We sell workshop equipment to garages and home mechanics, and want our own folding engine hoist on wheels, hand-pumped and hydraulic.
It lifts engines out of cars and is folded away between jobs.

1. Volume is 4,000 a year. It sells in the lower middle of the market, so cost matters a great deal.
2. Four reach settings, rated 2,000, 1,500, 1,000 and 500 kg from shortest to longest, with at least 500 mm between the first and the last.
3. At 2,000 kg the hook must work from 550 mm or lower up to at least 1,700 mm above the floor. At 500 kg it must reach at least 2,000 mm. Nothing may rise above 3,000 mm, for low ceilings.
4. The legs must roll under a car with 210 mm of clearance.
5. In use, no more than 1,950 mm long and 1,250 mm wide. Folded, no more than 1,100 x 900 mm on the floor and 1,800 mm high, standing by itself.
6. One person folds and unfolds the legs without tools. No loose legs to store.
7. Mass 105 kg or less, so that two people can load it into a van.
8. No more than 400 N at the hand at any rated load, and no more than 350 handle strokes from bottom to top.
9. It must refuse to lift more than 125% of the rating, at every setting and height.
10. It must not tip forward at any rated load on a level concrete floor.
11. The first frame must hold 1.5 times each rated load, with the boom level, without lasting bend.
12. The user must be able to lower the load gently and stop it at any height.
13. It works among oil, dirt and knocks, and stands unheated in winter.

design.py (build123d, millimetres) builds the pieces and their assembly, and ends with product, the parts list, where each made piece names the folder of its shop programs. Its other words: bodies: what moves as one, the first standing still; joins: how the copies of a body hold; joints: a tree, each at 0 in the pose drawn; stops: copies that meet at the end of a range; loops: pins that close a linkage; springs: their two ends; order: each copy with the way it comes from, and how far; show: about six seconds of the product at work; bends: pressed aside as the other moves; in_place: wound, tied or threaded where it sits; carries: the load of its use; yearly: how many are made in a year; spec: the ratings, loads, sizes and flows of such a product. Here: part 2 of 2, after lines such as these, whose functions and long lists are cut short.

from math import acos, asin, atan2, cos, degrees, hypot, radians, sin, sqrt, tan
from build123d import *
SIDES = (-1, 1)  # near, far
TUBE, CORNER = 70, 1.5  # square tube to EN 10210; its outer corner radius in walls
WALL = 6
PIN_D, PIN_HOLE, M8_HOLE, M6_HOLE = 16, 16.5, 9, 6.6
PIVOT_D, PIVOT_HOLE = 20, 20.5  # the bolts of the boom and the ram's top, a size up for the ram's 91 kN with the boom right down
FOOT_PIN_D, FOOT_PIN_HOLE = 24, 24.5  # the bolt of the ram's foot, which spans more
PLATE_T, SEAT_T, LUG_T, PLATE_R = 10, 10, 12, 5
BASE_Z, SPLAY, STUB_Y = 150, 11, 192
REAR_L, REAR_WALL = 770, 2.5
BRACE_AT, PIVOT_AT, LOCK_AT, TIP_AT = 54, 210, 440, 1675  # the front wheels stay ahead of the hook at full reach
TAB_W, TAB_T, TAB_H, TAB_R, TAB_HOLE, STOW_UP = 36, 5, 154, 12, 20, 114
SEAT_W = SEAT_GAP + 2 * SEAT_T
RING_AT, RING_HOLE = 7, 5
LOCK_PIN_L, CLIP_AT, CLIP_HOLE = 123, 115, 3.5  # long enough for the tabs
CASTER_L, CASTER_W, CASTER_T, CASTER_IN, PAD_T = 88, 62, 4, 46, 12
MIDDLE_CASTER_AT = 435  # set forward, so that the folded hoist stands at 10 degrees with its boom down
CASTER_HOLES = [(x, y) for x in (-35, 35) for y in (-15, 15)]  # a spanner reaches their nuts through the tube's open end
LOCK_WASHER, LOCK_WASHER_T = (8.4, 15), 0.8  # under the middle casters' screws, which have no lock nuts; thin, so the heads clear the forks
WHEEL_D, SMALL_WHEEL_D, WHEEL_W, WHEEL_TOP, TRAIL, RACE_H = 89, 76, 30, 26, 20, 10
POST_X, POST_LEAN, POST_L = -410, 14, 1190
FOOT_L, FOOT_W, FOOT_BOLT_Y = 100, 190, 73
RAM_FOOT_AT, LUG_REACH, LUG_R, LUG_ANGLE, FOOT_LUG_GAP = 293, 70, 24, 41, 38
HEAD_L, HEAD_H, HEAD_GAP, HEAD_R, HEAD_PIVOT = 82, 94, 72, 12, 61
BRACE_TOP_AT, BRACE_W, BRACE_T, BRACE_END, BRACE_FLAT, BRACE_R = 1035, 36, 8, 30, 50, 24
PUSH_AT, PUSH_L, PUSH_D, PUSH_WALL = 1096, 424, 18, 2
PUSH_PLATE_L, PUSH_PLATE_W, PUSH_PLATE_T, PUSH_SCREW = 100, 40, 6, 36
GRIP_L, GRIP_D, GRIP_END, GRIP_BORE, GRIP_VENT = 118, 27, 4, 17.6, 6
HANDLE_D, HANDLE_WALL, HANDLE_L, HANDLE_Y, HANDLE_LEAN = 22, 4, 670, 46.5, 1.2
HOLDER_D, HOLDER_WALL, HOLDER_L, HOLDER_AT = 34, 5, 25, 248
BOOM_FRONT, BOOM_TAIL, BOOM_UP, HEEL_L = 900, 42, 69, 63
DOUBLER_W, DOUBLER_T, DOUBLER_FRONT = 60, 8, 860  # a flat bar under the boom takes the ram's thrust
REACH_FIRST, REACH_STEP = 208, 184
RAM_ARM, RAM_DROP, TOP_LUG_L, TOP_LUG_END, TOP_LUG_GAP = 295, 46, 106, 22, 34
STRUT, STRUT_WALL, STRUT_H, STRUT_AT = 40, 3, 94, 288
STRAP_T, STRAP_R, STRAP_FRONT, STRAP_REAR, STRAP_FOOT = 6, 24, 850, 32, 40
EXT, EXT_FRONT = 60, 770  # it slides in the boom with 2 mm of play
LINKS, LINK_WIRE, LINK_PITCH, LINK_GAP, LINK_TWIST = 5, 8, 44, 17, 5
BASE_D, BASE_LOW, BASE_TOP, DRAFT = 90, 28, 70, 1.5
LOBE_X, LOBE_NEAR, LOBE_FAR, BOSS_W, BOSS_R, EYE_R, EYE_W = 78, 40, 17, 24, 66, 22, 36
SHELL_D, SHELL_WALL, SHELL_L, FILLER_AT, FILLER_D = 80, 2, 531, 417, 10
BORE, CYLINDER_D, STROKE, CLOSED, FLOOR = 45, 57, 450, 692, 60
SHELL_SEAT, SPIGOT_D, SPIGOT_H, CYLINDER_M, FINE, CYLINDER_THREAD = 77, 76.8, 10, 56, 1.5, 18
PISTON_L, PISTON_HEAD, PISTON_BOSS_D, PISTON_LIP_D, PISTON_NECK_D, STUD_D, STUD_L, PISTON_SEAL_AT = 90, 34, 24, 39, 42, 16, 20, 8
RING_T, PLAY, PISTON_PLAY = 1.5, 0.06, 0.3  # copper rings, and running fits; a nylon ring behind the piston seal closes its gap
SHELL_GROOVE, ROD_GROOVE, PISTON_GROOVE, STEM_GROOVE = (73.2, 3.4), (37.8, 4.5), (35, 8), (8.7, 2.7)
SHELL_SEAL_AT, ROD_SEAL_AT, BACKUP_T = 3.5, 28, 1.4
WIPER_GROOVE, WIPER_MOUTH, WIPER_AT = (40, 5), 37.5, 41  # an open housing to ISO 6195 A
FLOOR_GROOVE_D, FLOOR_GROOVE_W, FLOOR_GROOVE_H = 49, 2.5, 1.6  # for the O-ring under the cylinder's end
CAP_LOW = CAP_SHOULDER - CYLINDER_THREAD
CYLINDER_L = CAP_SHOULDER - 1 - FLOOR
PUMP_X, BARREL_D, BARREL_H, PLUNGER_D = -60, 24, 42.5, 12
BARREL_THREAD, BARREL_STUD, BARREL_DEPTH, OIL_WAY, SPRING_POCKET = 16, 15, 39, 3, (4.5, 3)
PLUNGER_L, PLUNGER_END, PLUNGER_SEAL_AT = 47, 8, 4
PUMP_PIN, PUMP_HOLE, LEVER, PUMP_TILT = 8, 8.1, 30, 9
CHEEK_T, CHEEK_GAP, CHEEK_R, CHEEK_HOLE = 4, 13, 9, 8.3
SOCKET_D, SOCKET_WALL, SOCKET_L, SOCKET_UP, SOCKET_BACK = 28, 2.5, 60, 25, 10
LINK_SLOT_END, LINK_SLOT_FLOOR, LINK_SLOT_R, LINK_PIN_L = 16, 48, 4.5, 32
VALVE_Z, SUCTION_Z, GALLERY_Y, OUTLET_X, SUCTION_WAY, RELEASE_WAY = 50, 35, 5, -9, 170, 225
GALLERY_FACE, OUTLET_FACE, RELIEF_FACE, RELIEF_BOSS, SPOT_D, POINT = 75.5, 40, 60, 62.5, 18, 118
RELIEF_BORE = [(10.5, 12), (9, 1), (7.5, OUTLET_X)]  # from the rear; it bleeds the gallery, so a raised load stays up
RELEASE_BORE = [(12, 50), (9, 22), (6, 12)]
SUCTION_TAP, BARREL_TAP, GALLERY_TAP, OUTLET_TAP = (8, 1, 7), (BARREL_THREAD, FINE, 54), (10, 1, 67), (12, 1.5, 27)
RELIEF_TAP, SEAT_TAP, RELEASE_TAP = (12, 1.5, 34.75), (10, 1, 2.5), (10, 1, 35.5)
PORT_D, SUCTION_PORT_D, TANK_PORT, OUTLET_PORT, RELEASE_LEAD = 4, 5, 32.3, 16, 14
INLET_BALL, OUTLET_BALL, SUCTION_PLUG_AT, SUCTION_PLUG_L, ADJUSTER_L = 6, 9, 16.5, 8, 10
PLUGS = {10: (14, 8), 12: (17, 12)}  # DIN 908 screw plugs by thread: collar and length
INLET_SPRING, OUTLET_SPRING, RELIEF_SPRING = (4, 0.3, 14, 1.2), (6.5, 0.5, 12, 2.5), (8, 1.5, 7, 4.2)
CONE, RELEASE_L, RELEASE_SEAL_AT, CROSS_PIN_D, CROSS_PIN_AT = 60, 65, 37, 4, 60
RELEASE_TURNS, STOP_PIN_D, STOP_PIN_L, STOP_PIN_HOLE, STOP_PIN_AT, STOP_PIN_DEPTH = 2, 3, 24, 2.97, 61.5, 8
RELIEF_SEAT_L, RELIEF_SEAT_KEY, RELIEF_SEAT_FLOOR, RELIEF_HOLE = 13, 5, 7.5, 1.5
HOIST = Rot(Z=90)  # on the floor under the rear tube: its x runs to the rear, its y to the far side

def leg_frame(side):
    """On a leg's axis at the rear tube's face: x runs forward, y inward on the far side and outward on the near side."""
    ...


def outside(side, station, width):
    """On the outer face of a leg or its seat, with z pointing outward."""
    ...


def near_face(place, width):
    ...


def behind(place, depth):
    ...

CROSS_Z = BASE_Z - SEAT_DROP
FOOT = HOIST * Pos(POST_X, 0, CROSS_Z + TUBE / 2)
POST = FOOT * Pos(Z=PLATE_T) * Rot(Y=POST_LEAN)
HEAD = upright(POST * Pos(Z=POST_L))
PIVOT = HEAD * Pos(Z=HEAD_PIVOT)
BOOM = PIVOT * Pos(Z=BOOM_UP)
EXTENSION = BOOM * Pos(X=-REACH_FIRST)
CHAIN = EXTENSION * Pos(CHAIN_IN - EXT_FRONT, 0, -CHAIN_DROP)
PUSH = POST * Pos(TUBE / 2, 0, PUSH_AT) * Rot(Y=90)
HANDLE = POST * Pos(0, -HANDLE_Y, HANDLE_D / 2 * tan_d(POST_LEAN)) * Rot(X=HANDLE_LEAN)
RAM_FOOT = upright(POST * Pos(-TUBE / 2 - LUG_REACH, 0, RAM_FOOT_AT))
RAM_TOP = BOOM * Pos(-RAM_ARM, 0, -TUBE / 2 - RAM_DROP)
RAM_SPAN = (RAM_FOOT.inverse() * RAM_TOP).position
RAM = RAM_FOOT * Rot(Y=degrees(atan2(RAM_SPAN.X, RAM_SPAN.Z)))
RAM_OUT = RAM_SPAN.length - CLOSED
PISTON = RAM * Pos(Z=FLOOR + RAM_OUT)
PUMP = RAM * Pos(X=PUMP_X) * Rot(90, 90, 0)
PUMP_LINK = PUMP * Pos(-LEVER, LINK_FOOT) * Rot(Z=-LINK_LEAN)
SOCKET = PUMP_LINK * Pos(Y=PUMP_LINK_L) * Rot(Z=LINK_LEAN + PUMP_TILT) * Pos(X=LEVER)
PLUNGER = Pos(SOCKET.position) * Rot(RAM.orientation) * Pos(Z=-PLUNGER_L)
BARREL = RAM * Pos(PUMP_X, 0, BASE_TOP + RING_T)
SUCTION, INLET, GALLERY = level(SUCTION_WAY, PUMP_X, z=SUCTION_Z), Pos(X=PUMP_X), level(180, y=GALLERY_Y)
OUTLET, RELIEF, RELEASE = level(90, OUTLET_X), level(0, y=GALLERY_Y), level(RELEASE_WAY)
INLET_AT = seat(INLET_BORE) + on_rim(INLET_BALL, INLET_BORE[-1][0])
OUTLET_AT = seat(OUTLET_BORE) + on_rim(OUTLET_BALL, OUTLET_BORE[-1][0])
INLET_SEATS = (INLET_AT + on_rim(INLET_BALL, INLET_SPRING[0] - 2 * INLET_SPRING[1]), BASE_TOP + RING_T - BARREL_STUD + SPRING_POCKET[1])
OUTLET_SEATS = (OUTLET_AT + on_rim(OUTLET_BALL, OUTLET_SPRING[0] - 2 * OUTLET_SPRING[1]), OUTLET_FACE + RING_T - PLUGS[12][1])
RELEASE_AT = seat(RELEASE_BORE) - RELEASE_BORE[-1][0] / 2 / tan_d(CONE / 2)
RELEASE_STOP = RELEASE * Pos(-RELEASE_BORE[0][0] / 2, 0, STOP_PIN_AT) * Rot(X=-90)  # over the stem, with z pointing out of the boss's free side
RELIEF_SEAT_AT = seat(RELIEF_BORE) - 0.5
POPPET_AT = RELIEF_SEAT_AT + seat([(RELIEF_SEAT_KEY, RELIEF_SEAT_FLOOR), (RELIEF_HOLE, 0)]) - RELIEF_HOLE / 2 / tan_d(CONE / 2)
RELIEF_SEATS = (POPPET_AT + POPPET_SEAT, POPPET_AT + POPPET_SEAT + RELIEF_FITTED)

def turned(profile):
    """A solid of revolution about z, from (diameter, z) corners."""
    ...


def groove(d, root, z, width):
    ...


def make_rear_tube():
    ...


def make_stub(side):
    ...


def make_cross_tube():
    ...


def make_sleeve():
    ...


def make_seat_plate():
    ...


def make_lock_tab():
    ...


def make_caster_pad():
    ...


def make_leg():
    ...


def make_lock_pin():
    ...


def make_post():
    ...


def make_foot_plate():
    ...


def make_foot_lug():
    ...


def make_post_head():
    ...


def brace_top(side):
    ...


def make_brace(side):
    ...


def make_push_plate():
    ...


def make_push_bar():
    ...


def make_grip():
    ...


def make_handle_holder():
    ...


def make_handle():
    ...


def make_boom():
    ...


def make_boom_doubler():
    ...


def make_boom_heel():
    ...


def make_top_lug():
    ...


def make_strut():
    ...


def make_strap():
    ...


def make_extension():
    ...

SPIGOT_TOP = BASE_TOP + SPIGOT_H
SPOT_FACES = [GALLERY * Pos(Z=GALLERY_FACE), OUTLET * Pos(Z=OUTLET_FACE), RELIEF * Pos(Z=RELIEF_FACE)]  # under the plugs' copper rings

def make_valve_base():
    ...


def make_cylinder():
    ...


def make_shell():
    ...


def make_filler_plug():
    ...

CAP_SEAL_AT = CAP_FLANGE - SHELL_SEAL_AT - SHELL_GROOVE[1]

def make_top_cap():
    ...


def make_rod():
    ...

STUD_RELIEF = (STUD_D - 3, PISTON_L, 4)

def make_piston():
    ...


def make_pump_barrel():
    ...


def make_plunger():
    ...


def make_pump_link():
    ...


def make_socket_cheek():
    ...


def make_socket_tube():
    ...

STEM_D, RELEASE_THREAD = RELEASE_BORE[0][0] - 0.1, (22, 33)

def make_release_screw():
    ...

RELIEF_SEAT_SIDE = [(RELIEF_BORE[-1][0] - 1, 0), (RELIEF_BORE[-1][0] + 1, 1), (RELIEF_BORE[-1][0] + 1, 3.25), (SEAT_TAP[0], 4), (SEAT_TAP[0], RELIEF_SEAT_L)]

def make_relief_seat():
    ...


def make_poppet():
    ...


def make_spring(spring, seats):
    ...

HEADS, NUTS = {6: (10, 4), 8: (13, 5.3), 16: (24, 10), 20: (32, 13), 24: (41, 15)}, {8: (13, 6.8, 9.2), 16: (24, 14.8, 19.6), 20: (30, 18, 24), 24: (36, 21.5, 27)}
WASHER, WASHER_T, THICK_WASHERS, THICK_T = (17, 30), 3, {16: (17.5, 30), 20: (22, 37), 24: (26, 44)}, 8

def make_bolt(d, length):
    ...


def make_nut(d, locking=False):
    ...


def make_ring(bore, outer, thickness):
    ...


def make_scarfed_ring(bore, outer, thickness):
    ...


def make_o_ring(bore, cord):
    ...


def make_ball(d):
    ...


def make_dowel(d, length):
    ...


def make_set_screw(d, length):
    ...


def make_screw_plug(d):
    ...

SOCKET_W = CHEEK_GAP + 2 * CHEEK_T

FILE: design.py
def make_clevis_pin():
    with BuildPart() as pin:
        add(turned([(0, -2), (12, -2), (12, 0), (PUMP_PIN, 0), (PUMP_PIN, SOCKET_W + 3), (0, SOCKET_W + 3)]))
        add(groove(PUMP_PIN + 1, 6, SOCKET_W + 0.2, 0.75), mode=Mode.SUBTRACT)
    return pin.part

def make_e_clip():
    with BuildPart() as clip:
        with BuildSketch():
            Circle(12 / 2)
            Circle(6 / 2, mode=Mode.SUBTRACT)
            Rectangle(12, 5.1, align=(Align.MIN, Align.CENTER), mode=Mode.SUBTRACT)
        extrude(amount=0.7)
    return clip.part


def make_r_clip():
    with BuildPart() as clip:
        with BuildLine():
            FilletPolyline((0, -26), (0, 32), (14, 32), (14, 21), (5, 10), (11.5, 0), (7.5, -7), (12, -16), radius=4)
        with BuildSketch(Plane.XZ.offset(26)):
            Circle(1.5)
        sweep()
    return clip.part


def make_u_cup():
    """Its lips face the oil."""
    return turned([(34.4, 0.5), (37, 0), (40, 3.5), (43, 0), (45.8, 0.5), (44.7, 7.3), (35, 7.3)])


def make_wiper():
    return turned([(33, 0), (40.2, 0), (40.2, 4.8), (37, 4.8), (37, 7), (31.2, 9), (31.2, 8), (33, 5)])


def make_caster_plate():
    with BuildPart() as plate:
        with BuildSketch():
            RectangleRounded(CASTER_L, CASTER_W, 8)
            with Locations(*CASTER_HOLES):
                Circle(M8_HOLE / 2, mode=Mode.SUBTRACT)
        extrude(amount=-CASTER_T)
        add(turned([(0, -CASTER_T), (40, -CASTER_T), (46, -7), (46, -RACE_H), (0, -RACE_H)]))
    return plate.part


def make_caster_fork(wheel_d):
    axle, r, t = -WHEEL_TOP - wheel_d / 2, 24, CASTER_T
    with BuildPart() as fork:
        with BuildSketch(Plane.XY.offset(-RACE_H)):
            SlotCenterPoint((wheel_d / 2, 0), (0, 0), 2 * r)
        extrude(amount=-wheel_d)
        with BuildSketch(Plane.XY.offset(-RACE_H - 2 * t)):
            SlotCenterPoint((wheel_d / 2, 0), (0, 0), 2 * (r - t))
        extrude(amount=-wheel_d, mode=Mode.SUBTRACT)
        with BuildSketch(Plane.XZ) as side:
            Polygon((-r, -RACE_H), (-r, -RACE_H - 20), (TRAIL + 18, axle - 36), (TRAIL + 8, -WHEEL_TOP - 12), (18, -WHEEL_TOP - 6), (18, -RACE_H), align=None)
            fillet(side.vertices().sort_by(Axis.Y)[0], 12)
        extrude(amount=r, both=True, mode=Mode.INTERSECT)
        add(turned([(0, -RACE_H), (50, -RACE_H), (52, -RACE_H - 2), (48, -RACE_H - 5), (0, -RACE_H - 5)]))
        with Locations(Pos(TRAIL, 0, axle) * Rot(X=90)):
            Cylinder(6, 2 * r)
            with Locations((0, 0, r), Pos(Z=-r) * Rot(X=180)):
                Cone(8, 5, 3, align=(Align.CENTER, Align.CENTER, Align.MIN))
    return fork.part


def make_wheel(d):
    half = [(12.2, 19.5), (22, 19.5), (26, 8), (40, 8), (46, WHEEL_W / 2), (d, WHEEL_W / 2)]
    with BuildPart() as wheel:
        add(turned([*[(a, -z) for a, z in half], *half[::-1]]))
        fillet(wheel.edges().filter_by(GeomType.CIRCLE).group_by(SortBy.RADIUS)[-1], 5)
    return wheel.part


def make_chain_link():
    """It hangs from the origin, the top of its inside."""
    with BuildPart() as link:
        with BuildSketch(Plane.XZ, mode=Mode.PRIVATE) as loop, Locations((0, -LINK_PITCH / 2)):
            SlotOverall(LINK_PITCH + LINK_WIRE, LINK_GAP + LINK_WIRE, rotation=90)
        path = loop.wire().moved(Location(Plane.XZ))
        with BuildSketch(Plane(path @ 0, z_dir=path % 0)):
            Circle(LINK_WIRE / 2)
        sweep(path=path)
    return link.part


HOOK_BOWL, HOOK_R = -70, 23


def make_hook():
    """An eye sling hook. It hangs from the origin, the top of its eye."""
    # Sections: place, direction, depth, thickness
    rows = [((0, -19), 270, 7, 7), ((-4, -30), 240, 14, 12), ((-16, -50), 240, 18, 14)]
    for angle, depth, thick in ((180, 21, 16), (225, 22, 16), (270, 21, 16), (315, 17, 14), (360, 12, 11)):
        rows.append(((HOOK_R * cos(radians(angle)), HOOK_BOWL + HOOK_R * sin(radians(angle))), angle + 90, depth, thick))
    rows.append(((HOOK_R + 2, HOOK_BOWL + 16), 75, 6, 6))
    with BuildPart() as hook:
        for (x, z), way, depth, thick in rows:
            with BuildSketch(Plane((x, 0, z), x_dir=(0, 1, 0), z_dir=(cos(radians(way)), 0, sin(radians(way))))):
                Ellipse(thick / 2, depth / 2 + 0.1)
        loft()
        with Locations(Pos(Z=-7.5) * Rot(X=90)):
            Torus(12, 4.5)
        with BuildSketch(Plane.XZ):
            Polygon((-3, -29), (HOOK_R + 1, HOOK_BOWL + 11), (HOOK_R + 1, HOOK_BOWL + 14), (-3, -26), align=None)  # its sprung latch
        extrude(amount=2, both=True)
    return hook.part


# Casters: what carries each, its place, its swivel and its wheel
CASTERS = [*[(f"{name} leg", leg_frame(s) * Pos(TIP_AT - CASTER_IN, 0, -TUBE / 2), turn, WHEEL_D) for name, s, turn in zip(("near", "far"), SIDES, (112, 103))],
           *[("frame", HOIST * Pos(0, s * (REAR_L / 2 - CASTER_IN), BASE_Z - TUBE / 2) * Rot(Z=90), turn, WHEEL_D) for s, turn in zip(SIDES, (-84, -90))],
           *[("frame", leg_frame(s) * Pos(MIDDLE_CASTER_AT, 0, -TUBE / 2 - PAD_T), turn, SMALL_WHEEL_D) for s, turn in zip(SIDES, (-26, -9))]]
FORKS = [place * Rot(Z=turn) for _, place, turn, _ in CASTERS]
WHEELS = [fork * Pos(TRAIL, 0, -WHEEL_TOP - caster[3] / 2) * Rot(X=90) for fork, caster in zip(FORKS, CASTERS)]
CASTER_SCREWS = [place * Pos(x, y, -CASTER_T) * Rot(X=180) for _, place, _, _ in CASTERS for x, y in CASTER_HOLES]

# Bolted joints: bolt, thread, length, the face under its head, grip. The first six have a washer under the head.
BOLTS = [*[(f"Foot bolt-{k}", PIN_D, 110, FOOT * Pos(0, s * FOOT_BOLT_Y, PLATE_T + WASHER_T), WASHER_T + PLATE_T + TUBE) for k, s in enumerate(SIDES, 1)],
         *[(f"Brace bolt-{k}", PIN_D, 110, outside(s, BRACE_AT, TUBE + 2 * WASHER_T), WASHER_T + TUBE + BRACE_T) for k, s in enumerate(SIDES, 1)],
         *[(f"Leg bolt-{k}", PIN_D, 150, outside(s, PIVOT_AT, SEAT_W + 2 * TAB_T + 2 * WASHER_T), WASHER_T + SEAT_W + 2 * TAB_T) for k, s in enumerate(SIDES, 1)],
         *[(name, d, length, near_face(place, grip), grip) for name, d, length, place, grip in (
             ("Boom bolt-1", PIVOT_D, 130, PIVOT, HEAD_GAP + 2 * PLATE_T), ("Ram foot bolt-1", FOOT_PIN_D, 105, RAM_FOOT, FOOT_LUG_GAP + 2 * LUG_T),
             ("Ram top bolt-1", PIVOT_D, 110, RAM_TOP, TOP_LUG_GAP + 2 * LUG_T), ("Chain bolt-1", PIN_D, 100, CHAIN, EXT),
             ("Post bolt-1", PIN_D, 110, POST * Pos(Z=BRACE_TOP_AT), TUBE + 2 * BRACE_T), ("Reach bolt-1", PIN_D, 90, EXTENSION * Rot(Z=180), TUBE))]]
# The greased pivots' plain shanks run right through their grips; a thick washer covers the rest, and the lock nuts don't squeeze.
# The others are tightened on sleeves, but for the reach bolt, which works in shear and is only nipped up.
PIVOTS = range(4, 10)
PIVOT_STACK = {PIN_D: {"Thick washer": 0, "Lock nut": THICK_T}, PIVOT_D: {"Large washer": 0, "Large lock nut": THICK_T},
               FOOT_PIN_D: {"Ram washer": 0, "Ram lock nut": THICK_T}}
FITTINGS = [(k, name, behind(place, grip + depth)) for k, (_, d, _, place, grip) in enumerate(BOLTS)
            for name, depth in (PIVOT_STACK[d] if k in PIVOTS else {"Washer": 0, "Nut": WASHER_T}).items()]
REACH_BOLT = BOLTS[11][3]
SLEEVES = [*[FOOT * Pos(0, s * FOOT_BOLT_Y, -TUBE) for s in SIDES], near_face(POST * Pos(Z=BRACE_TOP_AT), -TUBE), *[outside(s, BRACE_AT, -TUBE) for s in SIDES]]
LOCK_PINS = [outside(s, LOCK_AT, SEAT_W + 2 * RING_AT + 4) * Rot(X=180) for s in SIDES]
CHAIN_LINKS = [CHAIN * Pos(Z=PIN_D / 2 - k * LINK_PITCH) * Rot(Z=k * (90 - LINK_TWIST)) for k in range(LINKS + 1)]
PUMP_PINS = [SOCKET * Pos(x, 0, -SOCKET_W / 2) for x in (0, -LEVER)]

RELEASE_SCREW = RAM * RELEASE * Pos(Z=RELEASE_AT)


def fittings(name, piece):
    return [place * piece for _, other, place in FITTINGS if other == name]


if __name__ == "__main__":
    seat_plate, lock_tab, foot_lug, top_lug, cheek = make_seat_plate(), make_lock_tab(), make_foot_lug(), make_top_lug(), make_socket_cheek()
    pad, leg, lock_pin, grip, link, caster_plate = make_caster_pad(), make_leg(), make_lock_pin(), make_grip(), make_chain_link(), make_caster_plate()
    washer, screw, small_nut = make_ring(*WASHER, WASHER_T), make_bolt(8, 20), make_nut(8, True)
    bolts = [place * make_bolt(d, length) for _, d, length, place, _ in BOLTS]
    across = Rot(X=90)
    assembly = Compound(children=[
        HOIST * Pos(Z=BASE_Z) * Rot(Z=90) * make_rear_tube(),  # Rear tube-1
        leg_frame(-1) * make_stub(-1),  # Near stub-1
        leg_frame(1) * make_stub(1),  # Far stub-1
        HOIST * Pos(POST_X, 0, CROSS_Z) * Rot(Z=90) * make_cross_tube(),  # Cross tube-1
        *[leg_frame(s) * Pos(Y=k * s * (SEAT_W - SEAT_T) / 2 + SEAT_T / 2) * across * seat_plate for s in SIDES for k in SIDES],  # Seat plate
        *[leg_frame(s) * Pos(PIVOT_AT, k * s * (SEAT_W + TAB_T) / 2 + TAB_T / 2) * across * lock_tab for s in SIDES for k in SIDES],  # Lock tab
        *[place * pad for _, place, _, _ in CASTERS[4:]],  # Caster pad
        *[leg_frame(s) * leg for s in SIDES],  # Leg
        *[place * lock_pin for place in LOCK_PINS],  # Lock pin
        *[place * Pos(0, s * -13.8, RING_AT) * make_o_ring(27.5, 2.5) for place, s in zip(LOCK_PINS, (1, -1))],  # Pull ring
        *[place * Pos(Z=CLIP_AT) * Rot(X=turn) * make_r_clip() for place, turn in zip(LOCK_PINS, (0, 180))],  # R-clip
        *[place * caster_plate for _, place, _, _ in CASTERS[:4]],  # Caster plate
        *[place * make_caster_fork(WHEEL_D) for place in FORKS[:4]],  # Caster fork
        *[place * make_wheel(WHEEL_D) for place in WHEELS[:4]],  # Caster wheel
        *[place * caster_plate for _, place, _, _ in CASTERS[4:]],  # Small caster plate
        *[place * make_caster_fork(SMALL_WHEEL_D) for place in FORKS[4:]],  # Small caster fork
        *[place * make_wheel(SMALL_WHEEL_D) for place in WHEELS[4:]],  # Small caster wheel
        *[place * screw for place in CASTER_SCREWS[:16]],  # Caster screw
        *[behind(place, CASTER_T + wall) * small_nut for place, wall in zip(CASTER_SCREWS, [WALL] * 8 + [REAR_WALL] * 8)],  # Caster nut
        *[place * make_ring(*LOCK_WASHER, LOCK_WASHER_T) for place in CASTER_SCREWS[16:]],  # Lock washer
        *[place * Pos(Z=LOCK_WASHER_T) * make_bolt(8, 12) for place in CASTER_SCREWS[16:]],  # Pad screw
        *[place * make_sleeve() for place in SLEEVES],  # Sleeve
        FOOT * make_foot_plate(),  # Foot plate-1
        POST * make_post(),  # Post-1
        HEAD * make_post_head(),  # Post head-1
        *[POST * Pos(-TUBE / 2 - LUG_REACH, s * (FOOT_LUG_GAP + LUG_T) / 2 + LUG_T / 2, RAM_FOOT_AT) * across * foot_lug for s in SIDES],  # Foot lug
        POST * Pos(0, -(TUBE + HOLDER_D) / 2, HOLDER_AT) * make_handle_holder(),  # Handle holder-1
        HANDLE * make_handle(),  # Handle-1

        brace_top(-1) * make_brace(-1),  # Near brace-1
        brace_top(1) * make_brace(1),  # Far brace-1
        PUSH * make_push_plate(),  # Push plate-1
        PUSH * Pos(0, PUSH_L / 2, PUSH_PLATE_T + PUSH_D / 2) * across * make_push_bar(),  # Push bar-1
        *[PUSH * Pos(0, s * (PUSH_L / 2 + GRIP_END - GRIP_L), PUSH_PLATE_T + PUSH_D / 2) * Rot(X=-90 * s) * grip for s in SIDES],  # Grip
        *[PUSH * Pos(s * PUSH_SCREW, 0, PUSH_PLATE_T) * make_bolt(6, 12) for s in SIDES],  # Push screw
        BOOM * make_boom(),  # Boom-1
        PIVOT * make_boom_heel(),  # Boom heel-1
        BOOM * Pos(Z=-(TUBE + DOUBLER_T) / 2) * make_boom_doubler(),  # Boom doubler-1
        *[RAM_TOP * Pos(Y=s * (TOP_LUG_GAP + LUG_T) / 2 + LUG_T / 2) * across * top_lug for s in SIDES],  # Top lug
        BOOM * Pos(-STRUT_AT, 0, TUBE / 2) * make_strut(),  # Strut-1
        BOOM * Pos(Z=(TUBE + STRAP_T) / 2) * make_strap(),  # Strap-1
        EXTENSION * make_extension(),  # Extension-1
        *[place * link for place in CHAIN_LINKS[:-1]],  # Chain link
        CHAIN_LINKS[-1] * make_hook(),  # Hook-1
        *bolts[0:2],  # Foot bolt
        *bolts[2:4],  # Brace bolt
        *bolts[4:6],  # Leg bolt
        bolts[6],  # Boom bolt-1
        bolts[7],  # Ram foot bolt-1
        bolts[8],  # Ram top bolt-1
        bolts[9],  # Chain bolt-1
        bolts[10],  # Post bolt-1
        bolts[11],  # Reach bolt-1
        *[behind(place, 0) * washer for *_, place, _ in BOLTS[:6]],  # Head washer
        *fittings("Washer", washer),  # Washer
        *fittings("Thick washer", make_ring(*THICK_WASHERS[PIN_D], THICK_T)),  # Thick washer
        *fittings("Large washer", make_ring(*THICK_WASHERS[PIVOT_D], THICK_T)),  # Large washer
        fittings("Ram washer", make_ring(*THICK_WASHERS[FOOT_PIN_D], THICK_T))[0],  # Ram washer-1
        *fittings("Nut", make_nut(PIN_D)),  # Nut
        *fittings("Lock nut", make_nut(PIN_D, True)),  # Lock nut
        *fittings("Large lock nut", make_nut(PIVOT_D, True)),  # Large lock nut
        fittings("Ram lock nut", make_nut(FOOT_PIN_D, True))[0],  # Ram lock nut-1
        RAM * make_valve_base(),  # Valve base-1
        RAM * Pos(Z=FLOOR - FLOOR_GROOVE_H / 2) * make_o_ring(47, 2),  # Cylinder seal-1
        RAM * Pos(Z=FLOOR) * make_cylinder(),  # Cylinder-1
        RAM * Pos(Z=BASE_TOP) * make_shell(),  # Shell-1
        *[RAM * Pos(Z=z + SHELL_GROOVE[1] / 2) * make_o_ring(73, 2.5) for z in (BASE_TOP + SHELL_SEAL_AT, CAP_LOW + CAP_SEAL_AT)],  # Shell seal
        RAM * Pos(-SHELL_D / 2, 0, BASE_TOP + FILLER_AT) * Rot(Y=-90) * make_filler_plug(),  # Filler plug-1
        RAM * Pos(Z=CAP_LOW) * make_top_cap(),  # Top cap-1
        RAM * Pos(Z=CAP_LOW + ROD_SEAL_AT + ROD_GROOVE[1] / 2) * make_o_ring(31.5, 3.5),  # Rod seal-1
        RAM * Pos(Z=CAP_LOW + WIPER_AT) * make_wiper(),  # Wiper-1
        PISTON * make_piston(),  # Piston-1
        PISTON * Pos(Z=PISTON_SEAL_AT + 0.35) * make_u_cup(),  # Piston seal-1
        PISTON * Pos(Z=PISTON_SEAL_AT + PISTON_GROOVE[1]) * make_scarfed_ring(PISTON_GROOVE[0], BORE - PLAY, BACKUP_T),  # Piston back-up ring-1
        PISTON * Pos(Z=PISTON_L) * make_rod(),  # Rod-1
        BARREL * Pos(Z=-RING_T) * make_ring(16.2, 20, RING_T),  # Pump gasket-1
        BARREL * make_pump_barrel(),  # Pump barrel-1
        PLUNGER * make_plunger(),  # Plunger-1
        PLUNGER * Pos(Z=PLUNGER_SEAL_AT + STEM_GROOVE[1] / 2) * make_o_ring(8.5, 2),  # Plunger seal-1
        PLUNGER * Pos(Z=PLUNGER_SEAL_AT + STEM_GROOVE[1]) * make_ring(STEM_GROOVE[0], PLUNGER_D, BACKUP_T),  # Plunger back-up ring-1
        PUMP_LINK * make_pump_link(),  # Pump link-1
        PUMP_LINK * Pos(Z=-LOBE_X - PUMP_X + 1) * make_dowel(PUMP_PIN, LINK_PIN_L),  # Link pin-1
        SOCKET * Pos(-SOCKET_BACK, SOCKET_UP) * Rot(Y=90) * make_socket_tube(),  # Socket tube-1
        *[SOCKET * Pos(Z=s * (CHEEK_GAP + CHEEK_T) / 2) * cheek for s in SIDES],  # Socket cheek
        *[place * make_clevis_pin() for place in PUMP_PINS],  # Pump pin
        *[place * Pos(Z=SOCKET_W + 0.22) * Rot(Z=turn) * make_e_clip() for place, turn in zip(PUMP_PINS, (180, 0))],  # E-clip
        RAM * INLET * Pos(Z=INLET_AT) * make_ball(INLET_BALL),  # Inlet ball-1
        RAM * INLET * Pos(Z=INLET_SEATS[0]) * make_spring(INLET_SPRING, INLET_SEATS),  # Inlet spring-1
        RAM * OUTLET * Pos(Z=OUTLET_AT) * make_ball(OUTLET_BALL),  # Outlet ball-1
        RAM * OUTLET * Pos(Z=OUTLET_SEATS[0]) * make_spring(OUTLET_SPRING, OUTLET_SEATS),  # Outlet spring-1
        *[RAM * face * make_ring(12.2, 16, RING_T) for face in SPOT_FACES[1:]],  # Valve gasket
        *[RAM * face * Pos(Z=RING_T) * make_screw_plug(OUTLET_TAP[0]) for face in SPOT_FACES[1:]],  # Valve plug
        RAM * GALLERY * Pos(Z=GALLERY_FACE) * make_ring(10.2, 14, RING_T),  # Gallery gasket-1
        RAM * GALLERY * Pos(Z=GALLERY_FACE + RING_T) * make_screw_plug(GALLERY_TAP[0]),  # Gallery plug-1
        RAM * SUCTION * Pos(Z=SUCTION_PLUG_AT) * make_set_screw(SUCTION_TAP[0], SUCTION_PLUG_L),  # Suction plug-1
        RAM * RELIEF * Pos(Z=RELIEF_SEAT_AT) * make_relief_seat(),  # Relief seat-1
        RAM * RELIEF * Pos(Z=POPPET_AT) * make_poppet(),  # Poppet-1
        RAM * RELIEF * Pos(Z=RELIEF_SEATS[0]) * make_spring(RELIEF_SPRING, RELIEF_SEATS),  # Relief spring-1
        RAM * RELIEF * Pos(Z=RELIEF_SEATS[1] + ADJUSTER_L) * make_set_screw(RELIEF_TAP[0], ADJUSTER_L),  # Adjuster-1
        RELEASE_SCREW * make_release_screw(),  # Release screw-1
        RELEASE_SCREW * Pos(Z=RELEASE_SEAL_AT + STEM_GROOVE[1] / 2) * make_o_ring(8.5, 2),  # Release seal-1
        RELEASE_SCREW * Pos(0, HANDLE_D / 2, CROSS_PIN_AT) * across * make_dowel(CROSS_PIN_D, HANDLE_D),  # Cross pin-1
        RAM * RELEASE_STOP * Pos(Z=-STOP_PIN_DEPTH) * make_dowel(STOP_PIN_D, STOP_PIN_L),  # Stop pin-1
    ])


# The product
TEAL, ZINC, CHROME, BARE = "#0b6270 paint", "zinc steel", "chrome", "steel"
S235, S355, C45, ALLOY, NBR = "mild steel S235", "structural steel S355", "steel C45", "alloy steel 42CrMo4", "rubber NBR"
UP, DOWN, FRONT, NEAR, FAR = (0, 0, 1), (0, 0, -1), (0, -1, 0), (1, 0, 0), (-1, 0, 0)
RATED_N = 19620  # with the extension in; 1,500, 1,000 and 500 kg at the other three holes
OIL_BAR = 630  # the ram's rating; the overload valve opens at 620, which also ends the lift once the piston meets the cap
PUMP_DOWN, PUMP_UP = -13.5, 28.3  # the socket's angle where its cheeks meet the barrel, and where its tube meets the link


def way(place, *direction):
    """A direction of that place, its z if none is given."""
    return (place * Pos(*direction or UP)).position - place.position


def boom_angle(rod):
    """How far the boom rises when the rod moves out by so much."""
    a, b = (RAM_FOOT.position - PIVOT.position).length, (RAM_TOP.position - PIVOT.position).length
    return degrees(acos((a * a + b * b - (RAM_SPAN.length + rod) ** 2) / (2 * a * b)) - acos((a * a + b * b - RAM_SPAN.length**2) / (2 * a * b)))


def copies(name, *numbers):
    return [f"{name}-{k}" for k in numbers]


def made(name, material, finish=TEAL, **more):
    return {name: {"folder": name.lower().replace(" ", "_"), "material": material, "finish": finish, **more}}


def bought(name, kind, finish=ZINC, material="steel", **more):
    return {name: {"bought": kind, "finish": finish, "material": material, **more}}


def seal(name, kind):
    return bought(name, kind, "black rubber", NBR)


def thread(male, d, pitch, start, end):
    return {"male": male, "d": d, "pitch": pitch, "from": (0, 0, start), "to": (0, 0, end)}


def bought_bolt(name, d, length):
    """The bolts of the boom and the ram's foot are structural bolts, whose thread is short. These don't come in class 12.9, which two others need."""
    strong = name in ("Ram top bolt-1", "Chain bolt-1")
    standard, threaded = ("EN 14399-4", {PIVOT_D: 33, FOOT_PIN_D: 39}[d]) if d > PIN_D and not strong else ("ISO 4014", 2 * d + (6 if length <= 125 else 12))
    grade = "12.9, zinc-flake coated" if strong else "10.9"
    return bought(name.rpartition("-")[0], f"{standard} hexagon bolt M{d}x{length}, class {grade}", material=ALLOY, threads=[thread(True, d, d / 8, threaded - length, -length)])


def joint(name, kind, on, place, axis=None, **more):
    return {"name": name, "type": kind, "on": on, "moves": name, "at": place.position, "axis": axis or way(place), **more}

def put(names, direction=UP, travel=150, **more):
    return {"put": [names] if isinstance(names, str) else names, "from": direction, "travel": travel, **more}


def group(name, *steps):
    return {"group": name, "steps": list(steps)}


def bolt_set(k):
    """The k-th bolt, and the washer and the nut behind its grip."""
    names = [name for _, name, _ in FITTINGS]
    return [BOLTS[k][0], *[f"{name}-{names[:n + 1].count(name)}" for n, (bolt, name, _) in enumerate(FITTINGS) if bolt == k]]


def bolt_up(*numbers):
    steps = []
    for k in numbers:
        (bolt, *rest), (_, _, length, place, grip) = bolt_set(k), BOLTS[k]
        steps += [put(f"Head washer-{k + 1}", way(place), 20)] * (k < 6)
        steps += [put(bolt, way(place), length + 5), *[put(name, -way(place), length - grip + 5) for name in rest]]
    return steps


def caster(k):
    """The plate, fork and wheel of the k-th caster, its screws, and their nuts or lock washers."""
    unit = [f"Caster {part}-{k + 1}" if k < 4 else f"Small caster {part}-{k - 3}" for part in ("plate", "fork", "wheel")]
    four = range(4 * (k % 4) + 1, 4 * (k % 4) + 5)
    return unit, copies("Caster screw" if k < 4 else "Pad screw", *four), copies("Caster nut" if k < 4 else "Lock washer", *four)


def fit_caster(k, open_end=0):
    (unit, screws, locks), place = caster(k), CASTERS[k][1]
    nuts, washers = (locks, []) if k < 4 else ([], locks)
    return [put(unit, DOWN),
            *[{"put": [name], "path": [(0, 0, -20.5 if nuts else -12.5), way(place, 3 * x, 3 * y, 0)]} for names in (washers, screws) for name, (x, y) in zip(names, CASTER_HOLES)],
            *[{"put": [name], "path": [(0, 0, 19), way(place, 110 * open_end, 0, 0)]} for name in nuts[::open_end or 1]]]


def into(bore, *names):
    return [put(name, way(RAM * bore), 80) for name in names]


def bore_thread(bore, mouth, tap):
    return {"male": False, "d": tap[0], "pitch": tap[1], "from": (bore * Pos(Z=mouth)).position, "to": (bore * Pos(Z=tap[2])).position}


def valve_spring(name, valve, bore, seats):
    inner, outer = ((RAM * bore * Pos(Z=station)).position for station in seats)
    return {"copy": name, "from": [valve, inner], "to": ["ram", outer]}


def lifted(rod):
    return {"rod": rod, "chain": -boom_angle(rod)}


def pumping(*rods):
    return [{"move": {"pump": tilt - PUMP_TILT, **lifted(rod)}, "seconds": 0.8} for low, high in zip(rods, rods[1:]) for tilt, rod in ((PUMP_UP, low), (PUMP_DOWN, high))]


AXIS, PIN_WAY = way(RAM), way(PUMP)
IN_TANK, IN_PUMP, IN_CYLINDER = ((RAM * Pos(x, 0, z)).position for x, z in ((TANK_PORT + 1, SPIGOT_TOP + 10), (PUMP_X + 4, VALVE_Z + 4), (0, FLOOR + 10)))
LEGS = [(k, name, s) for k, (name, s) in enumerate(zip(("near", "far"), SIDES), 1)]
BIG_CASTER = f"swivel caster, {WHEEL_D} mm iron wheel, {CASTER_L} x {CASTER_W} plate, 900 kg standing"
SMALL_CASTER = f"heavy-duty swivel caster, {SMALL_WHEEL_D} mm steel wheel, hardened races, {CASTER_L} x {CASTER_W} plate, 1,400 kg standing"
CHAIN_SET = "grade 80 long-link chain 8 mm with latched eye hook, 2 t"
CHAIN_UNIT = [*copies("Chain link", *range(1, LINKS + 1)), "Hook-1"]

product = {
    "name": "Folding engine hoist, 2 t",
    "yearly": 4000,

    "pieces": {name: piece for entry in [
        *[made(name, S355) for name in (
            "Rear tube", "Near stub", "Far stub", "Cross tube", "Seat plate", "Leg", "Foot plate", "Post", "Foot lug", "Near brace", "Far brace",
            "Boom", "Boom heel", "Boom doubler", "Top lug", "Strut", "Strap", "Sleeve", "Push bar", "Handle", "Socket tube", "Socket cheek", "Pump link")],
        *[made(name, S235) for name in ("Lock tab", "Caster pad", "Post head", "Handle holder", "Push plate", "Shell")],
        made("Extension", S355, "#26242a paint"),
        made("Lock pin", ALLOY, ZINC),
        made("Grip", NBR, "black rubber"),
        made("Filler plug", NBR, "#0b6270 rubber"),
        made("Valve base", "ductile iron", threads=[
            thread(False, CYLINDER_M, FINE, SPIGOT_TOP, FLOOR + 2), bore_thread(INLET, BASE_TOP, BARREL_TAP),
            bore_thread(RELEASE, RELEASE_BORE[0][1], RELEASE_TAP), bore_thread(RELIEF, RELIEF_BORE[0][1], SEAT_TAP)]),
        made("Cylinder", C45, BARE, threads=[thread(True, CYLINDER_M, FINE, *ends) for ends in ((3, CYLINDER_THREAD + 4), (CYLINDER_L - CYLINDER_THREAD - 4, CYLINDER_L - 3))]),
        made("Top cap", C45, threads=[thread(False, CYLINDER_M, FINE, 0, CYLINDER_THREAD)]),
        made("Rod", C45, CHROME, threads=[thread(False, STUD_D, 2, 0, STUD_L + 4)]),
        made("Piston", "free-cutting steel 11SMnPb30", BARE, threads=[thread(True, STUD_D, 2, PISTON_L + STUD_RELIEF[2], PISTON_L + STUD_L)]),
        made("Pump barrel", C45, threads=[thread(True, BARREL_THREAD, FINE, -BARREL_STUD, -3)]),
        made("Plunger", ALLOY, CHROME),
        made("Release screw", C45, ZINC, threads=[thread(True, *RELEASE_TAP[:2], *RELEASE_THREAD)]),
        made("Relief seat", C45, BARE, threads=[thread(True, *SEAT_TAP[:2], RELIEF_SEAT_SIDE[-2][1], RELIEF_SEAT_L)]),
        made("Poppet", C45, BARE),
        *[made(f"{name} spring", "spring steel", BARE) for name in ("Inlet", "Outlet", "Relief")],
        *[bought_bolt(name, d, length) for name, d, length, _, _ in BOLTS],
        *[{name: {"bought": kind}} for name, kind in {
            "Head washer": "ISO7089 M16", "Washer": "ISO7089 M16", "Nut": "ISO4032 M16", "Lock nut": "ISO7040 M16",
            "Large lock nut": "ISO7040 M20", "Caster screw": "ISO4017 M8x20", "Caster nut": "ISO7040 M8",
            "Pad screw": "ISO4017 M8x12", "Push screw": "ISO4017 M6x12",  # the push screws with threadlocker
            "E-clip": "DIN6799 6", "Cross pin": f"ISO2338 {CROSS_PIN_D}x{HANDLE_D}",
            "Inlet ball": f"BALL {INLET_BALL}", "Outlet ball": f"BALL {OUTLET_BALL}"}.items()],
        *[bought(name, f"DIN 7989 structural washer for M{d}, {THICK_T} thick") for name, d in (("Thick washer", PIN_D), ("Large washer", PIVOT_D), ("Ram washer", FOOT_PIN_D))],
        bought("Ram lock nut", f"nylon-insert lock nut M{FOOT_PIN_D}", threads=[thread(False, FOOT_PIN_D, FOOT_PIN_D / 8, 0, NUTS[FOOT_PIN_D][2])]),
        bought("Lock washer", "DIN 6798 A serrated lock washer for M8", material="spring steel"),
        *[bought(f"{size} {part}", kind) for size, kind in (("Caster", BIG_CASTER), ("Small caster", SMALL_CASTER)) for part in ("plate", "fork")],
        bought("Caster wheel", BIG_CASTER, "#2b2b2e paint", "cast iron"),
        bought("Small caster wheel", SMALL_CASTER, "#2b2b2e paint"),
        bought("Chain link", CHAIN_SET, material=ALLOY),
        bought("Hook", CHAIN_SET, material=ALLOY),
        bought("Pull ring", "split ring 32 mm", material="spring steel"),
        bought("R-clip", "R-clip 3 mm for a 16 mm pin", material="spring steel", flexible=True),
        bought("Pump pin", f"hardened grooved clevis pin {PUMP_PIN} x {SOCKET_W + 3}", material=ALLOY),
        bought("Link pin", f"ISO 8734 hardened dowel pin {PUMP_PIN} x {LINK_PIN_L}", BARE, "bearing steel 100Cr6"),
        bought("Stop pin", f"ISO 8734 hardened dowel pin {STOP_PIN_D} x {STOP_PIN_L}", BARE, "bearing steel 100Cr6"),
        *[bought(name, f"DIN 908 screw plug M{d}x{pitch}", threads=[thread(True, d, pitch, 0, -PLUGS[d][1])])
          for name, (d, pitch, _) in (("Valve plug", OUTLET_TAP), ("Gallery plug", GALLERY_TAP))],
        bought("Suction plug", "DIN 906 taper screw plug M8x1, coated with sealant", threads=[thread(True, *SUCTION_TAP[:2], 0, -SUCTION_PLUG_L)]),  # it sees only the tank
        bought("Adjuster", f"DIN 913 set screw M12x1.5x{ADJUSTER_L}, with a locking patch", "blackened steel", threads=[thread(True, *RELIEF_TAP[:2], 0, -ADJUSTER_L)]),
        bought("Valve gasket", "DIN 7603 copper sealing ring 12 x 16 x 1.5", "copper", "copper"),
        bought("Gallery gasket", "copper sealing ring 10 x 14 x 1.5", "copper", "copper"),
        bought("Pump gasket", "DIN 7603 copper sealing ring 16 x 20 x 1.5", "copper", "copper"),
        seal("Shell seal", "ORING 73x2.5"), seal("Rod seal", "ORING 31.5x3.5"), seal("Cylinder seal", "ORING 47x2"),
        bought("Piston seal", "polyurethane U-cup 45 x 35 x 7.3", "black rubber", "TPU"),
        bought("Piston back-up ring", "scarf-cut back-up ring 45 x 35 x 1.4", "white plastic", "PA6", flexible=True),
        seal("Plunger seal", "ORING 8.5x2"), seal("Release seal", "ORING 8.5x2"), seal("Wiper", "rod wiper 32 x 40 x 5/9"),
        seal("Plunger back-up ring", "back-up ring for a 12 mm bore, NBR 90"),
    ] for name, piece in entry.items()},
    "bodies": {
        "frame": ["Rear tube-1"],
        "boom": ["Boom-1", "Boom heel-1", "Boom doubler-1", "Strut-1", "Strap-1", *copies("Top lug", 1, 2), *bolt_set(8)],
        "reach bolt": bolt_set(11)[:1], "reach nut": bolt_set(11)[1:],
        "extension": ["Extension-1", *bolt_set(9)],
        "chain": CHAIN_UNIT,
        "ram": [*[f"{name}-1" for name in ("Valve base", "Cylinder seal", "Cylinder", "Shell", "Filler plug", "Top cap", "Rod seal", "Wiper", "Pump gasket",
                                           "Pump barrel", "Link pin", "Stop pin", "Gallery gasket", "Gallery plug", "Suction plug", "Relief seat", "Adjuster",
                                           "Inlet spring", "Outlet spring", "Relief spring")],
                *copies("Shell seal", 1, 2), *copies("Valve gasket", 1, 2), *copies("Valve plug", 1, 2)],
        "rod": ["Rod-1", "Piston-1", "Piston seal-1", "Piston back-up ring-1"],
        "plunger": ["Plunger-1", "Plunger seal-1", "Plunger back-up ring-1"],
        "pump": ["Socket tube-1", *copies("Socket cheek", 1, 2), *copies("Pump pin", 1, 2), *copies("E-clip", 1, 2)],
        "link": ["Pump link-1"],
        "release": ["Release screw-1", "Release seal-1", "Cross pin-1"],
        "inlet valve": ["Inlet ball-1"], "outlet valve": ["Outlet ball-1"], "overload valve": ["Poppet-1"],
        "handle": ["Handle-1"],
        **{f"{name} leg": [f"Leg-{k}", caster(k - 1)[0][0], *caster(k - 1)[1], *caster(k - 1)[2]] for k, name, _ in LEGS},
        **{f"{name} pin": [f"Lock pin-{k}", f"Pull ring-{k}"] for k, name, _ in LEGS},
        **{f"{name} clip": [f"R-clip-{k}"] for k, name, _ in LEGS},
        **{f"{part} {k + 1}": [caster(k)[0][n]] for k in range(6) for n, part in ((1, "swivel"), (2, "wheel"))},
    },
    "joins": [
        # MIG fillet welds, in fixtures
        *[[a, b, "weld"] for k, name, _ in LEGS for stub in [f"{name.title()} stub-1"] for a, b in (
            (stub, "Rear tube-1"), ("Cross tube-1", f"Seat plate-{2 * k}"), (f"Foot lug-{k}", "Post-1"), (f"Top lug-{k}", "Boom doubler-1"), (f"Socket cheek-{k}", "Socket tube-1"),
            *[(other, f"Seat plate-{n}") for n in (2 * k - 1, 2 * k) for other in (stub, f"Lock tab-{n}", f"Caster pad-{k}")])],
        *[[f"{a}-1", f"{b}-1", "weld"] for a, b in (("Post", "Foot plate"), ("Post head", "Post"), ("Handle holder", "Post"), ("Push bar", "Push plate"),
                                                    ("Boom heel", "Boom"), ("Boom doubler", "Boom"), ("Boom doubler", "Boom heel"),
                                                    ("Strut", "Boom"), ("Strap", "Boom"), ("Strap", "Strut"))],
        *[[f"Sleeve-{k}", f"{name}-1", "weld"] for k, name in enumerate(("Cross tube", "Cross tube", "Post", "Near stub", "Far stub"), 1)],  # ground flush
        *[[f"Grip-{k}", "Push bar-1", "press"] for k in (1, 2)],
        *[[f"Pull ring-{k}", f"Lock pin-{k}", "linked"] for k in (1, 2)],
        ["Filler plug-1", "Shell-1", "snap"], ["Link pin-1", "Valve base-1", "press"], ["Stop pin-1", "Valve base-1", "press"], ["Cross pin-1", "Release screw-1", "press"],
    ],
    "joints": [
        joint("boom", "hinge", "frame", PIVOT, FAR),
        joint("ram", "hinge", "frame", RAM_FOOT, FAR),
        joint("rod", "slide", "ram", PISTON, range=(-RAM_OUT, STROKE - RAM_OUT),
              holds_by=["Piston seal-1", "Cylinder-1"]),  # it stands on the oil that this seal, the outlet ball and the release cone shut in
        joint("plunger", "slide", "ram", PLUNGER),
        joint("pump", "hinge", "plunger", SOCKET, range=(PUMP_DOWN - PUMP_TILT, PUMP_UP - PUMP_TILT), holds_by="hand"),
        joint("link", "hinge", "ram", PUMP_LINK),
        joint("release", "screw", "ram", RELEASE_SCREW, range=(0, 360 * RELEASE_TURNS), pitch=RELEASE_TAP[1],
              holds_by=["Release seal-1", "Valve base-1"]),  # when shut, its cone is screwed down on the seat
        joint("inlet valve", "slide", "ram", RAM * INLET * Pos(Z=INLET_AT), range=(0, 1.5), holds_by="load"),
        joint("outlet valve", "slide", "ram", RAM * OUTLET * Pos(Z=OUTLET_AT), range=(0, 1.5), holds_by="load"),
        joint("overload valve", "slide", "ram", RAM * RELIEF * Pos(Z=POPPET_AT), range=(0, 0.8), holds_by="load"),
        joint("reach bolt", "slide", "boom", REACH_BOLT, range=(0, 95), comes_out=True, after={"reach nut": 3600}),
        joint("reach nut", "screw", "reach bolt", behind(REACH_BOLT, TUBE), range=(0, 3600), pitch=2, comes_out=True),
        joint("extension", "slide", "boom", EXTENSION, FRONT, range=(0, 3 * REACH_STEP), comes_out=True, after={"reach nut": 3600, "reach bolt": 95}),  # bolted at four places only
        joint("chain", "hinge", "extension", CHAIN, FAR, range=(-boom_angle(STROKE - RAM_OUT), -boom_angle(-RAM_OUT)), slack=True),  # each link and the hook swing by themselves
        joint("handle", "slide", "frame", HANDLE, range=(0, HOLDER_AT), comes_out=True),  # then it works the socket or the release screw
        *[j for k, name, s in LEGS for j in (
            joint(f"{name} clip", "slide", "frame", LOCK_PINS[k - 1] * Pos(Z=CLIP_AT), UP, range=(0, 45), comes_out=True),
            joint(f"{name} pin", "slide", "frame", LOCK_PINS[k - 1], -way(LOCK_PINS[k - 1]), range=(0, LOCK_PIN_L), comes_out=True, after={f"{name} clip": 45}),
            joint(f"{name} leg", "hinge", "frame", leg_frame(s) * Pos(X=PIVOT_AT), way(leg_frame(s), 0, -1, 0), range=(0, 90), holds_by="hand",
                  after={f"{name} clip": 45, f"{name} pin": LOCK_PIN_L}))],  # folded, it is held by the same pin through the tabs
        *[j for k in range(6) for j in (joint(f"swivel {k + 1}", "hinge", CASTERS[k][0], FORKS[k]), joint(f"wheel {k + 1}", "hinge", f"swivel {k + 1}", WHEELS[k]))],
    ],
    "loops": [{"between": ["rod", "boom"], "at": RAM_TOP.position, "axis": FAR},
              {"between": ["link", "pump"], "at": (SOCKET * Pos(X=-LEVER)).position, "axis": PIN_WAY}],
    "stops": [{"joint": name, "at": at, "between": pair} for name, at, pair in (
        ("rod", -RAM_OUT, ["Piston-1", "Valve base-1"]), ("rod", STROKE - RAM_OUT, ["Piston-1", "Top cap-1"]),
        ("pump", PUMP_DOWN - PUMP_TILT, ["Socket cheek-1", "Pump barrel-1"]), ("pump", PUMP_UP - PUMP_TILT, ["Socket tube-1", "Pump link-1"]),
        ("release", 0, ["Release screw-1", "Valve base-1"]), ("release", 360 * RELEASE_TURNS, ["Release screw-1", "Stop pin-1"]),
        *[stop for k, name, _ in LEGS for stop in ((f"{name} leg", 0, [f"Leg-{k}", f"Caster pad-{k}"]), (f"{name} leg", 90, [f"Leg-{k}", f"{name.title()} stub-1"]))])],
    "bends": [[f"R-clip-{k}", f"Lock pin-{k}"] for k in (1, 2)],
    "springs": [valve_spring("Inlet spring-1", "inlet valve", INLET, INLET_SEATS), valve_spring("Outlet spring-1", "outlet valve", OUTLET, OUTLET_SEATS),
                valve_spring("Relief spring-1", "overload valve", RELIEF, RELIEF_SEATS)],
    "order": [
        group("base", put("Rear tube-1"), put(["Near stub-1", "Far stub-1"], FRONT), put(copies("Seat plate", 1, 2, 3, 4)), put("Cross tube-1"),
              put(copies("Sleeve", 1, 2)), *[put(f"Sleeve-{k}", way(SLEEVES[k - 1]), TUBE + 5) for k in (4, 5)],
              put(copies("Caster pad", 1, 2), DOWN), put(copies("Lock tab", 1, 2, 3, 4))),
        group("post", put("Foot plate-1"), put("Post-1"), put("Sleeve-3", NEAR), put("Post head-1"), put(copies("Foot lug", 1, 2), FRONT), put("Handle holder-1", NEAR)),
        group("boom", put("Boom-1"), put("Boom heel-1", DOWN), put("Boom doubler-1", DOWN), put(copies("Top lug", 1, 2), DOWN), put("Strut-1"), put("Strap-1")),
        group("push bar", put("Push plate-1"), put("Push bar-1", way(PUSH)), put("Grip-1", NEAR), put("Grip-2", FAR)),
        group("socket", put("Socket tube-1"), put(copies("Socket cheek", 1, 2), DOWN)),
        group("rod", put("Piston-1"), put("Piston back-up ring-1", -AXIS, 30), put("Piston seal-1", -AXIS, 30), put("Rod-1", AXIS, 30)),
        group("cylinder", put("Cylinder-1"), put("@rod", -AXIS, RAM_SPAN.length)),
        group("cap", put("Top cap-1"), put("Rod seal-1", -AXIS, 50), put("Wiper-1", AXIS, 20), put("Shell seal-2", -AXIS, 40)),
        group("plunger", put("Plunger-1"), put("Plunger back-up ring-1", -AXIS, 20), put("Plunger seal-1", -AXIS, 20)),

        group("release", put("Release screw-1"), put("Release seal-1", way(RELEASE_SCREW), 40), put("Cross pin-1", way(RELEASE_SCREW, 0, 1, 0), 30)),
        # The oil is no piece: the ram is filled and bled, and its adjuster set on a gauge, before the last plugs go in
        group("ram", put("Valve base-1"),
              *into(OUTLET, "Outlet ball-1", "Outlet spring-1", "Valve gasket-1", "Valve plug-1"),
              *into(RELIEF, "Relief seat-1", "Poppet-1", "Relief spring-1", "Adjuster-1", "Valve gasket-2", "Valve plug-2"),
              *into(SUCTION, "Suction plug-1"), *into(GALLERY, "Gallery gasket-1", "Gallery plug-1"), *into(RELEASE, "@release"),
              put("Stop pin-1", way(RAM * RELEASE_STOP), 30),
              *into(INLET, "Inlet ball-1", "Inlet spring-1", "Pump gasket-1", "Pump barrel-1"),
              *[put(name, AXIS, 60) for name in ("Cylinder seal-1", "Shell seal-1", "@cylinder")],
              *[put(name, AXIS, RAM_SPAN.length) for name in ("Shell-1", "@cap")],
              put("@plunger", AXIS, 60), put("Pump link-1", AXIS, 60), put("Link pin-1", -PIN_WAY, 40), put("@socket", AXIS, 60),
              put(copies("Pump pin", 1, 2), -PIN_WAY, 30), put("E-clip-1", way(SOCKET, 1, 0, 0), 20), put("E-clip-2", way(SOCKET, -1, 0, 0), 20),
              put("Filler plug-1", -PIN_WAY, 20)),
        *[group(f"{name} leg", put(f"Leg-{k}"), *fit_caster(k - 1, 1)) for k, name, _ in LEGS],
        *[group(f"{name} pin", put(f"Lock pin-{k}"), {"put": [f"Pull ring-{k}"], "in_place": "threaded"}) for k, name, _ in LEGS],
        group("chain", put(CHAIN_UNIT[0]), *[{"put": [name], "in_place": "threaded"} for name in CHAIN_UNIT[1:]]),  # it is bought welded, with its hook
        put("@base"), *fit_caster(2, -1), *fit_caster(3, 1), *fit_caster(4), *fit_caster(5),
        *[step for k, name, _ in LEGS for step in (put(f"@{name} leg"), *bolt_up(3 + k), put(f"@{name} pin", -way(LOCK_PINS[k - 1])), put(f"R-clip-{k}", UP, 45))],
        put("@post"), *bolt_up(0, 1), put(["Near brace-1", "Far brace-1"], UP, 20), *bolt_up(2, 3, 10),
        put("@ram", FRONT), *bolt_up(7), put("@boom"), *bolt_up(6, 8),
        put("Extension-1", FRONT, BOOM_FRONT), *bolt_up(11), put("@chain", DOWN), *bolt_up(9),
        put("@push bar", way(PUSH)), put(copies("Push screw", 1, 2), way(PUSH), 30), put("Handle-1", way(HANDLE), HOLDER_AT + HOLDER_L),
    ],
    "show": [*pumping(0, 90, 180), {"move": {"release": 180, "pump": 0}, "seconds": 0.8}, {"move": lifted(0), "seconds": 2}],
    "carries": [{"on": ["Hook-1"], "newtons": RATED_N}],
    "spec": {
        "size": [1110, 1750, 1610], "grams": 134800,
        "work": [{"drive": "rod", "by": "fluid", "out": "boom", "travel": 100}, {"drive": "pump", "by": "arm", "out": "plunger", "travel": 21}],
        "loads": [{"on": "Hook-1", "newtons": RATED_N}, {"in": "Cylinder-1", "bar": OIL_BAR}, {"in": "Pump barrel-1", "bar": OIL_BAR}],
        "flows": [{"of": "hydraulic oil", "bar": OIL_BAR, "in": source, "out": sink, "open": {name: lift}, "shut": {name: 0}, "bore": 0.8}
                  for name, lift, source, sink in (("inlet valve", 1.5, IN_TANK, IN_PUMP), ("outlet valve", 1.5, IN_PUMP, IN_CYLINDER),
                                                   ("overload valve", 0.8, IN_PUMP, IN_TANK), ("release", 360 * RELEASE_TURNS, IN_CYLINDER, IN_TANK))],
    },
}
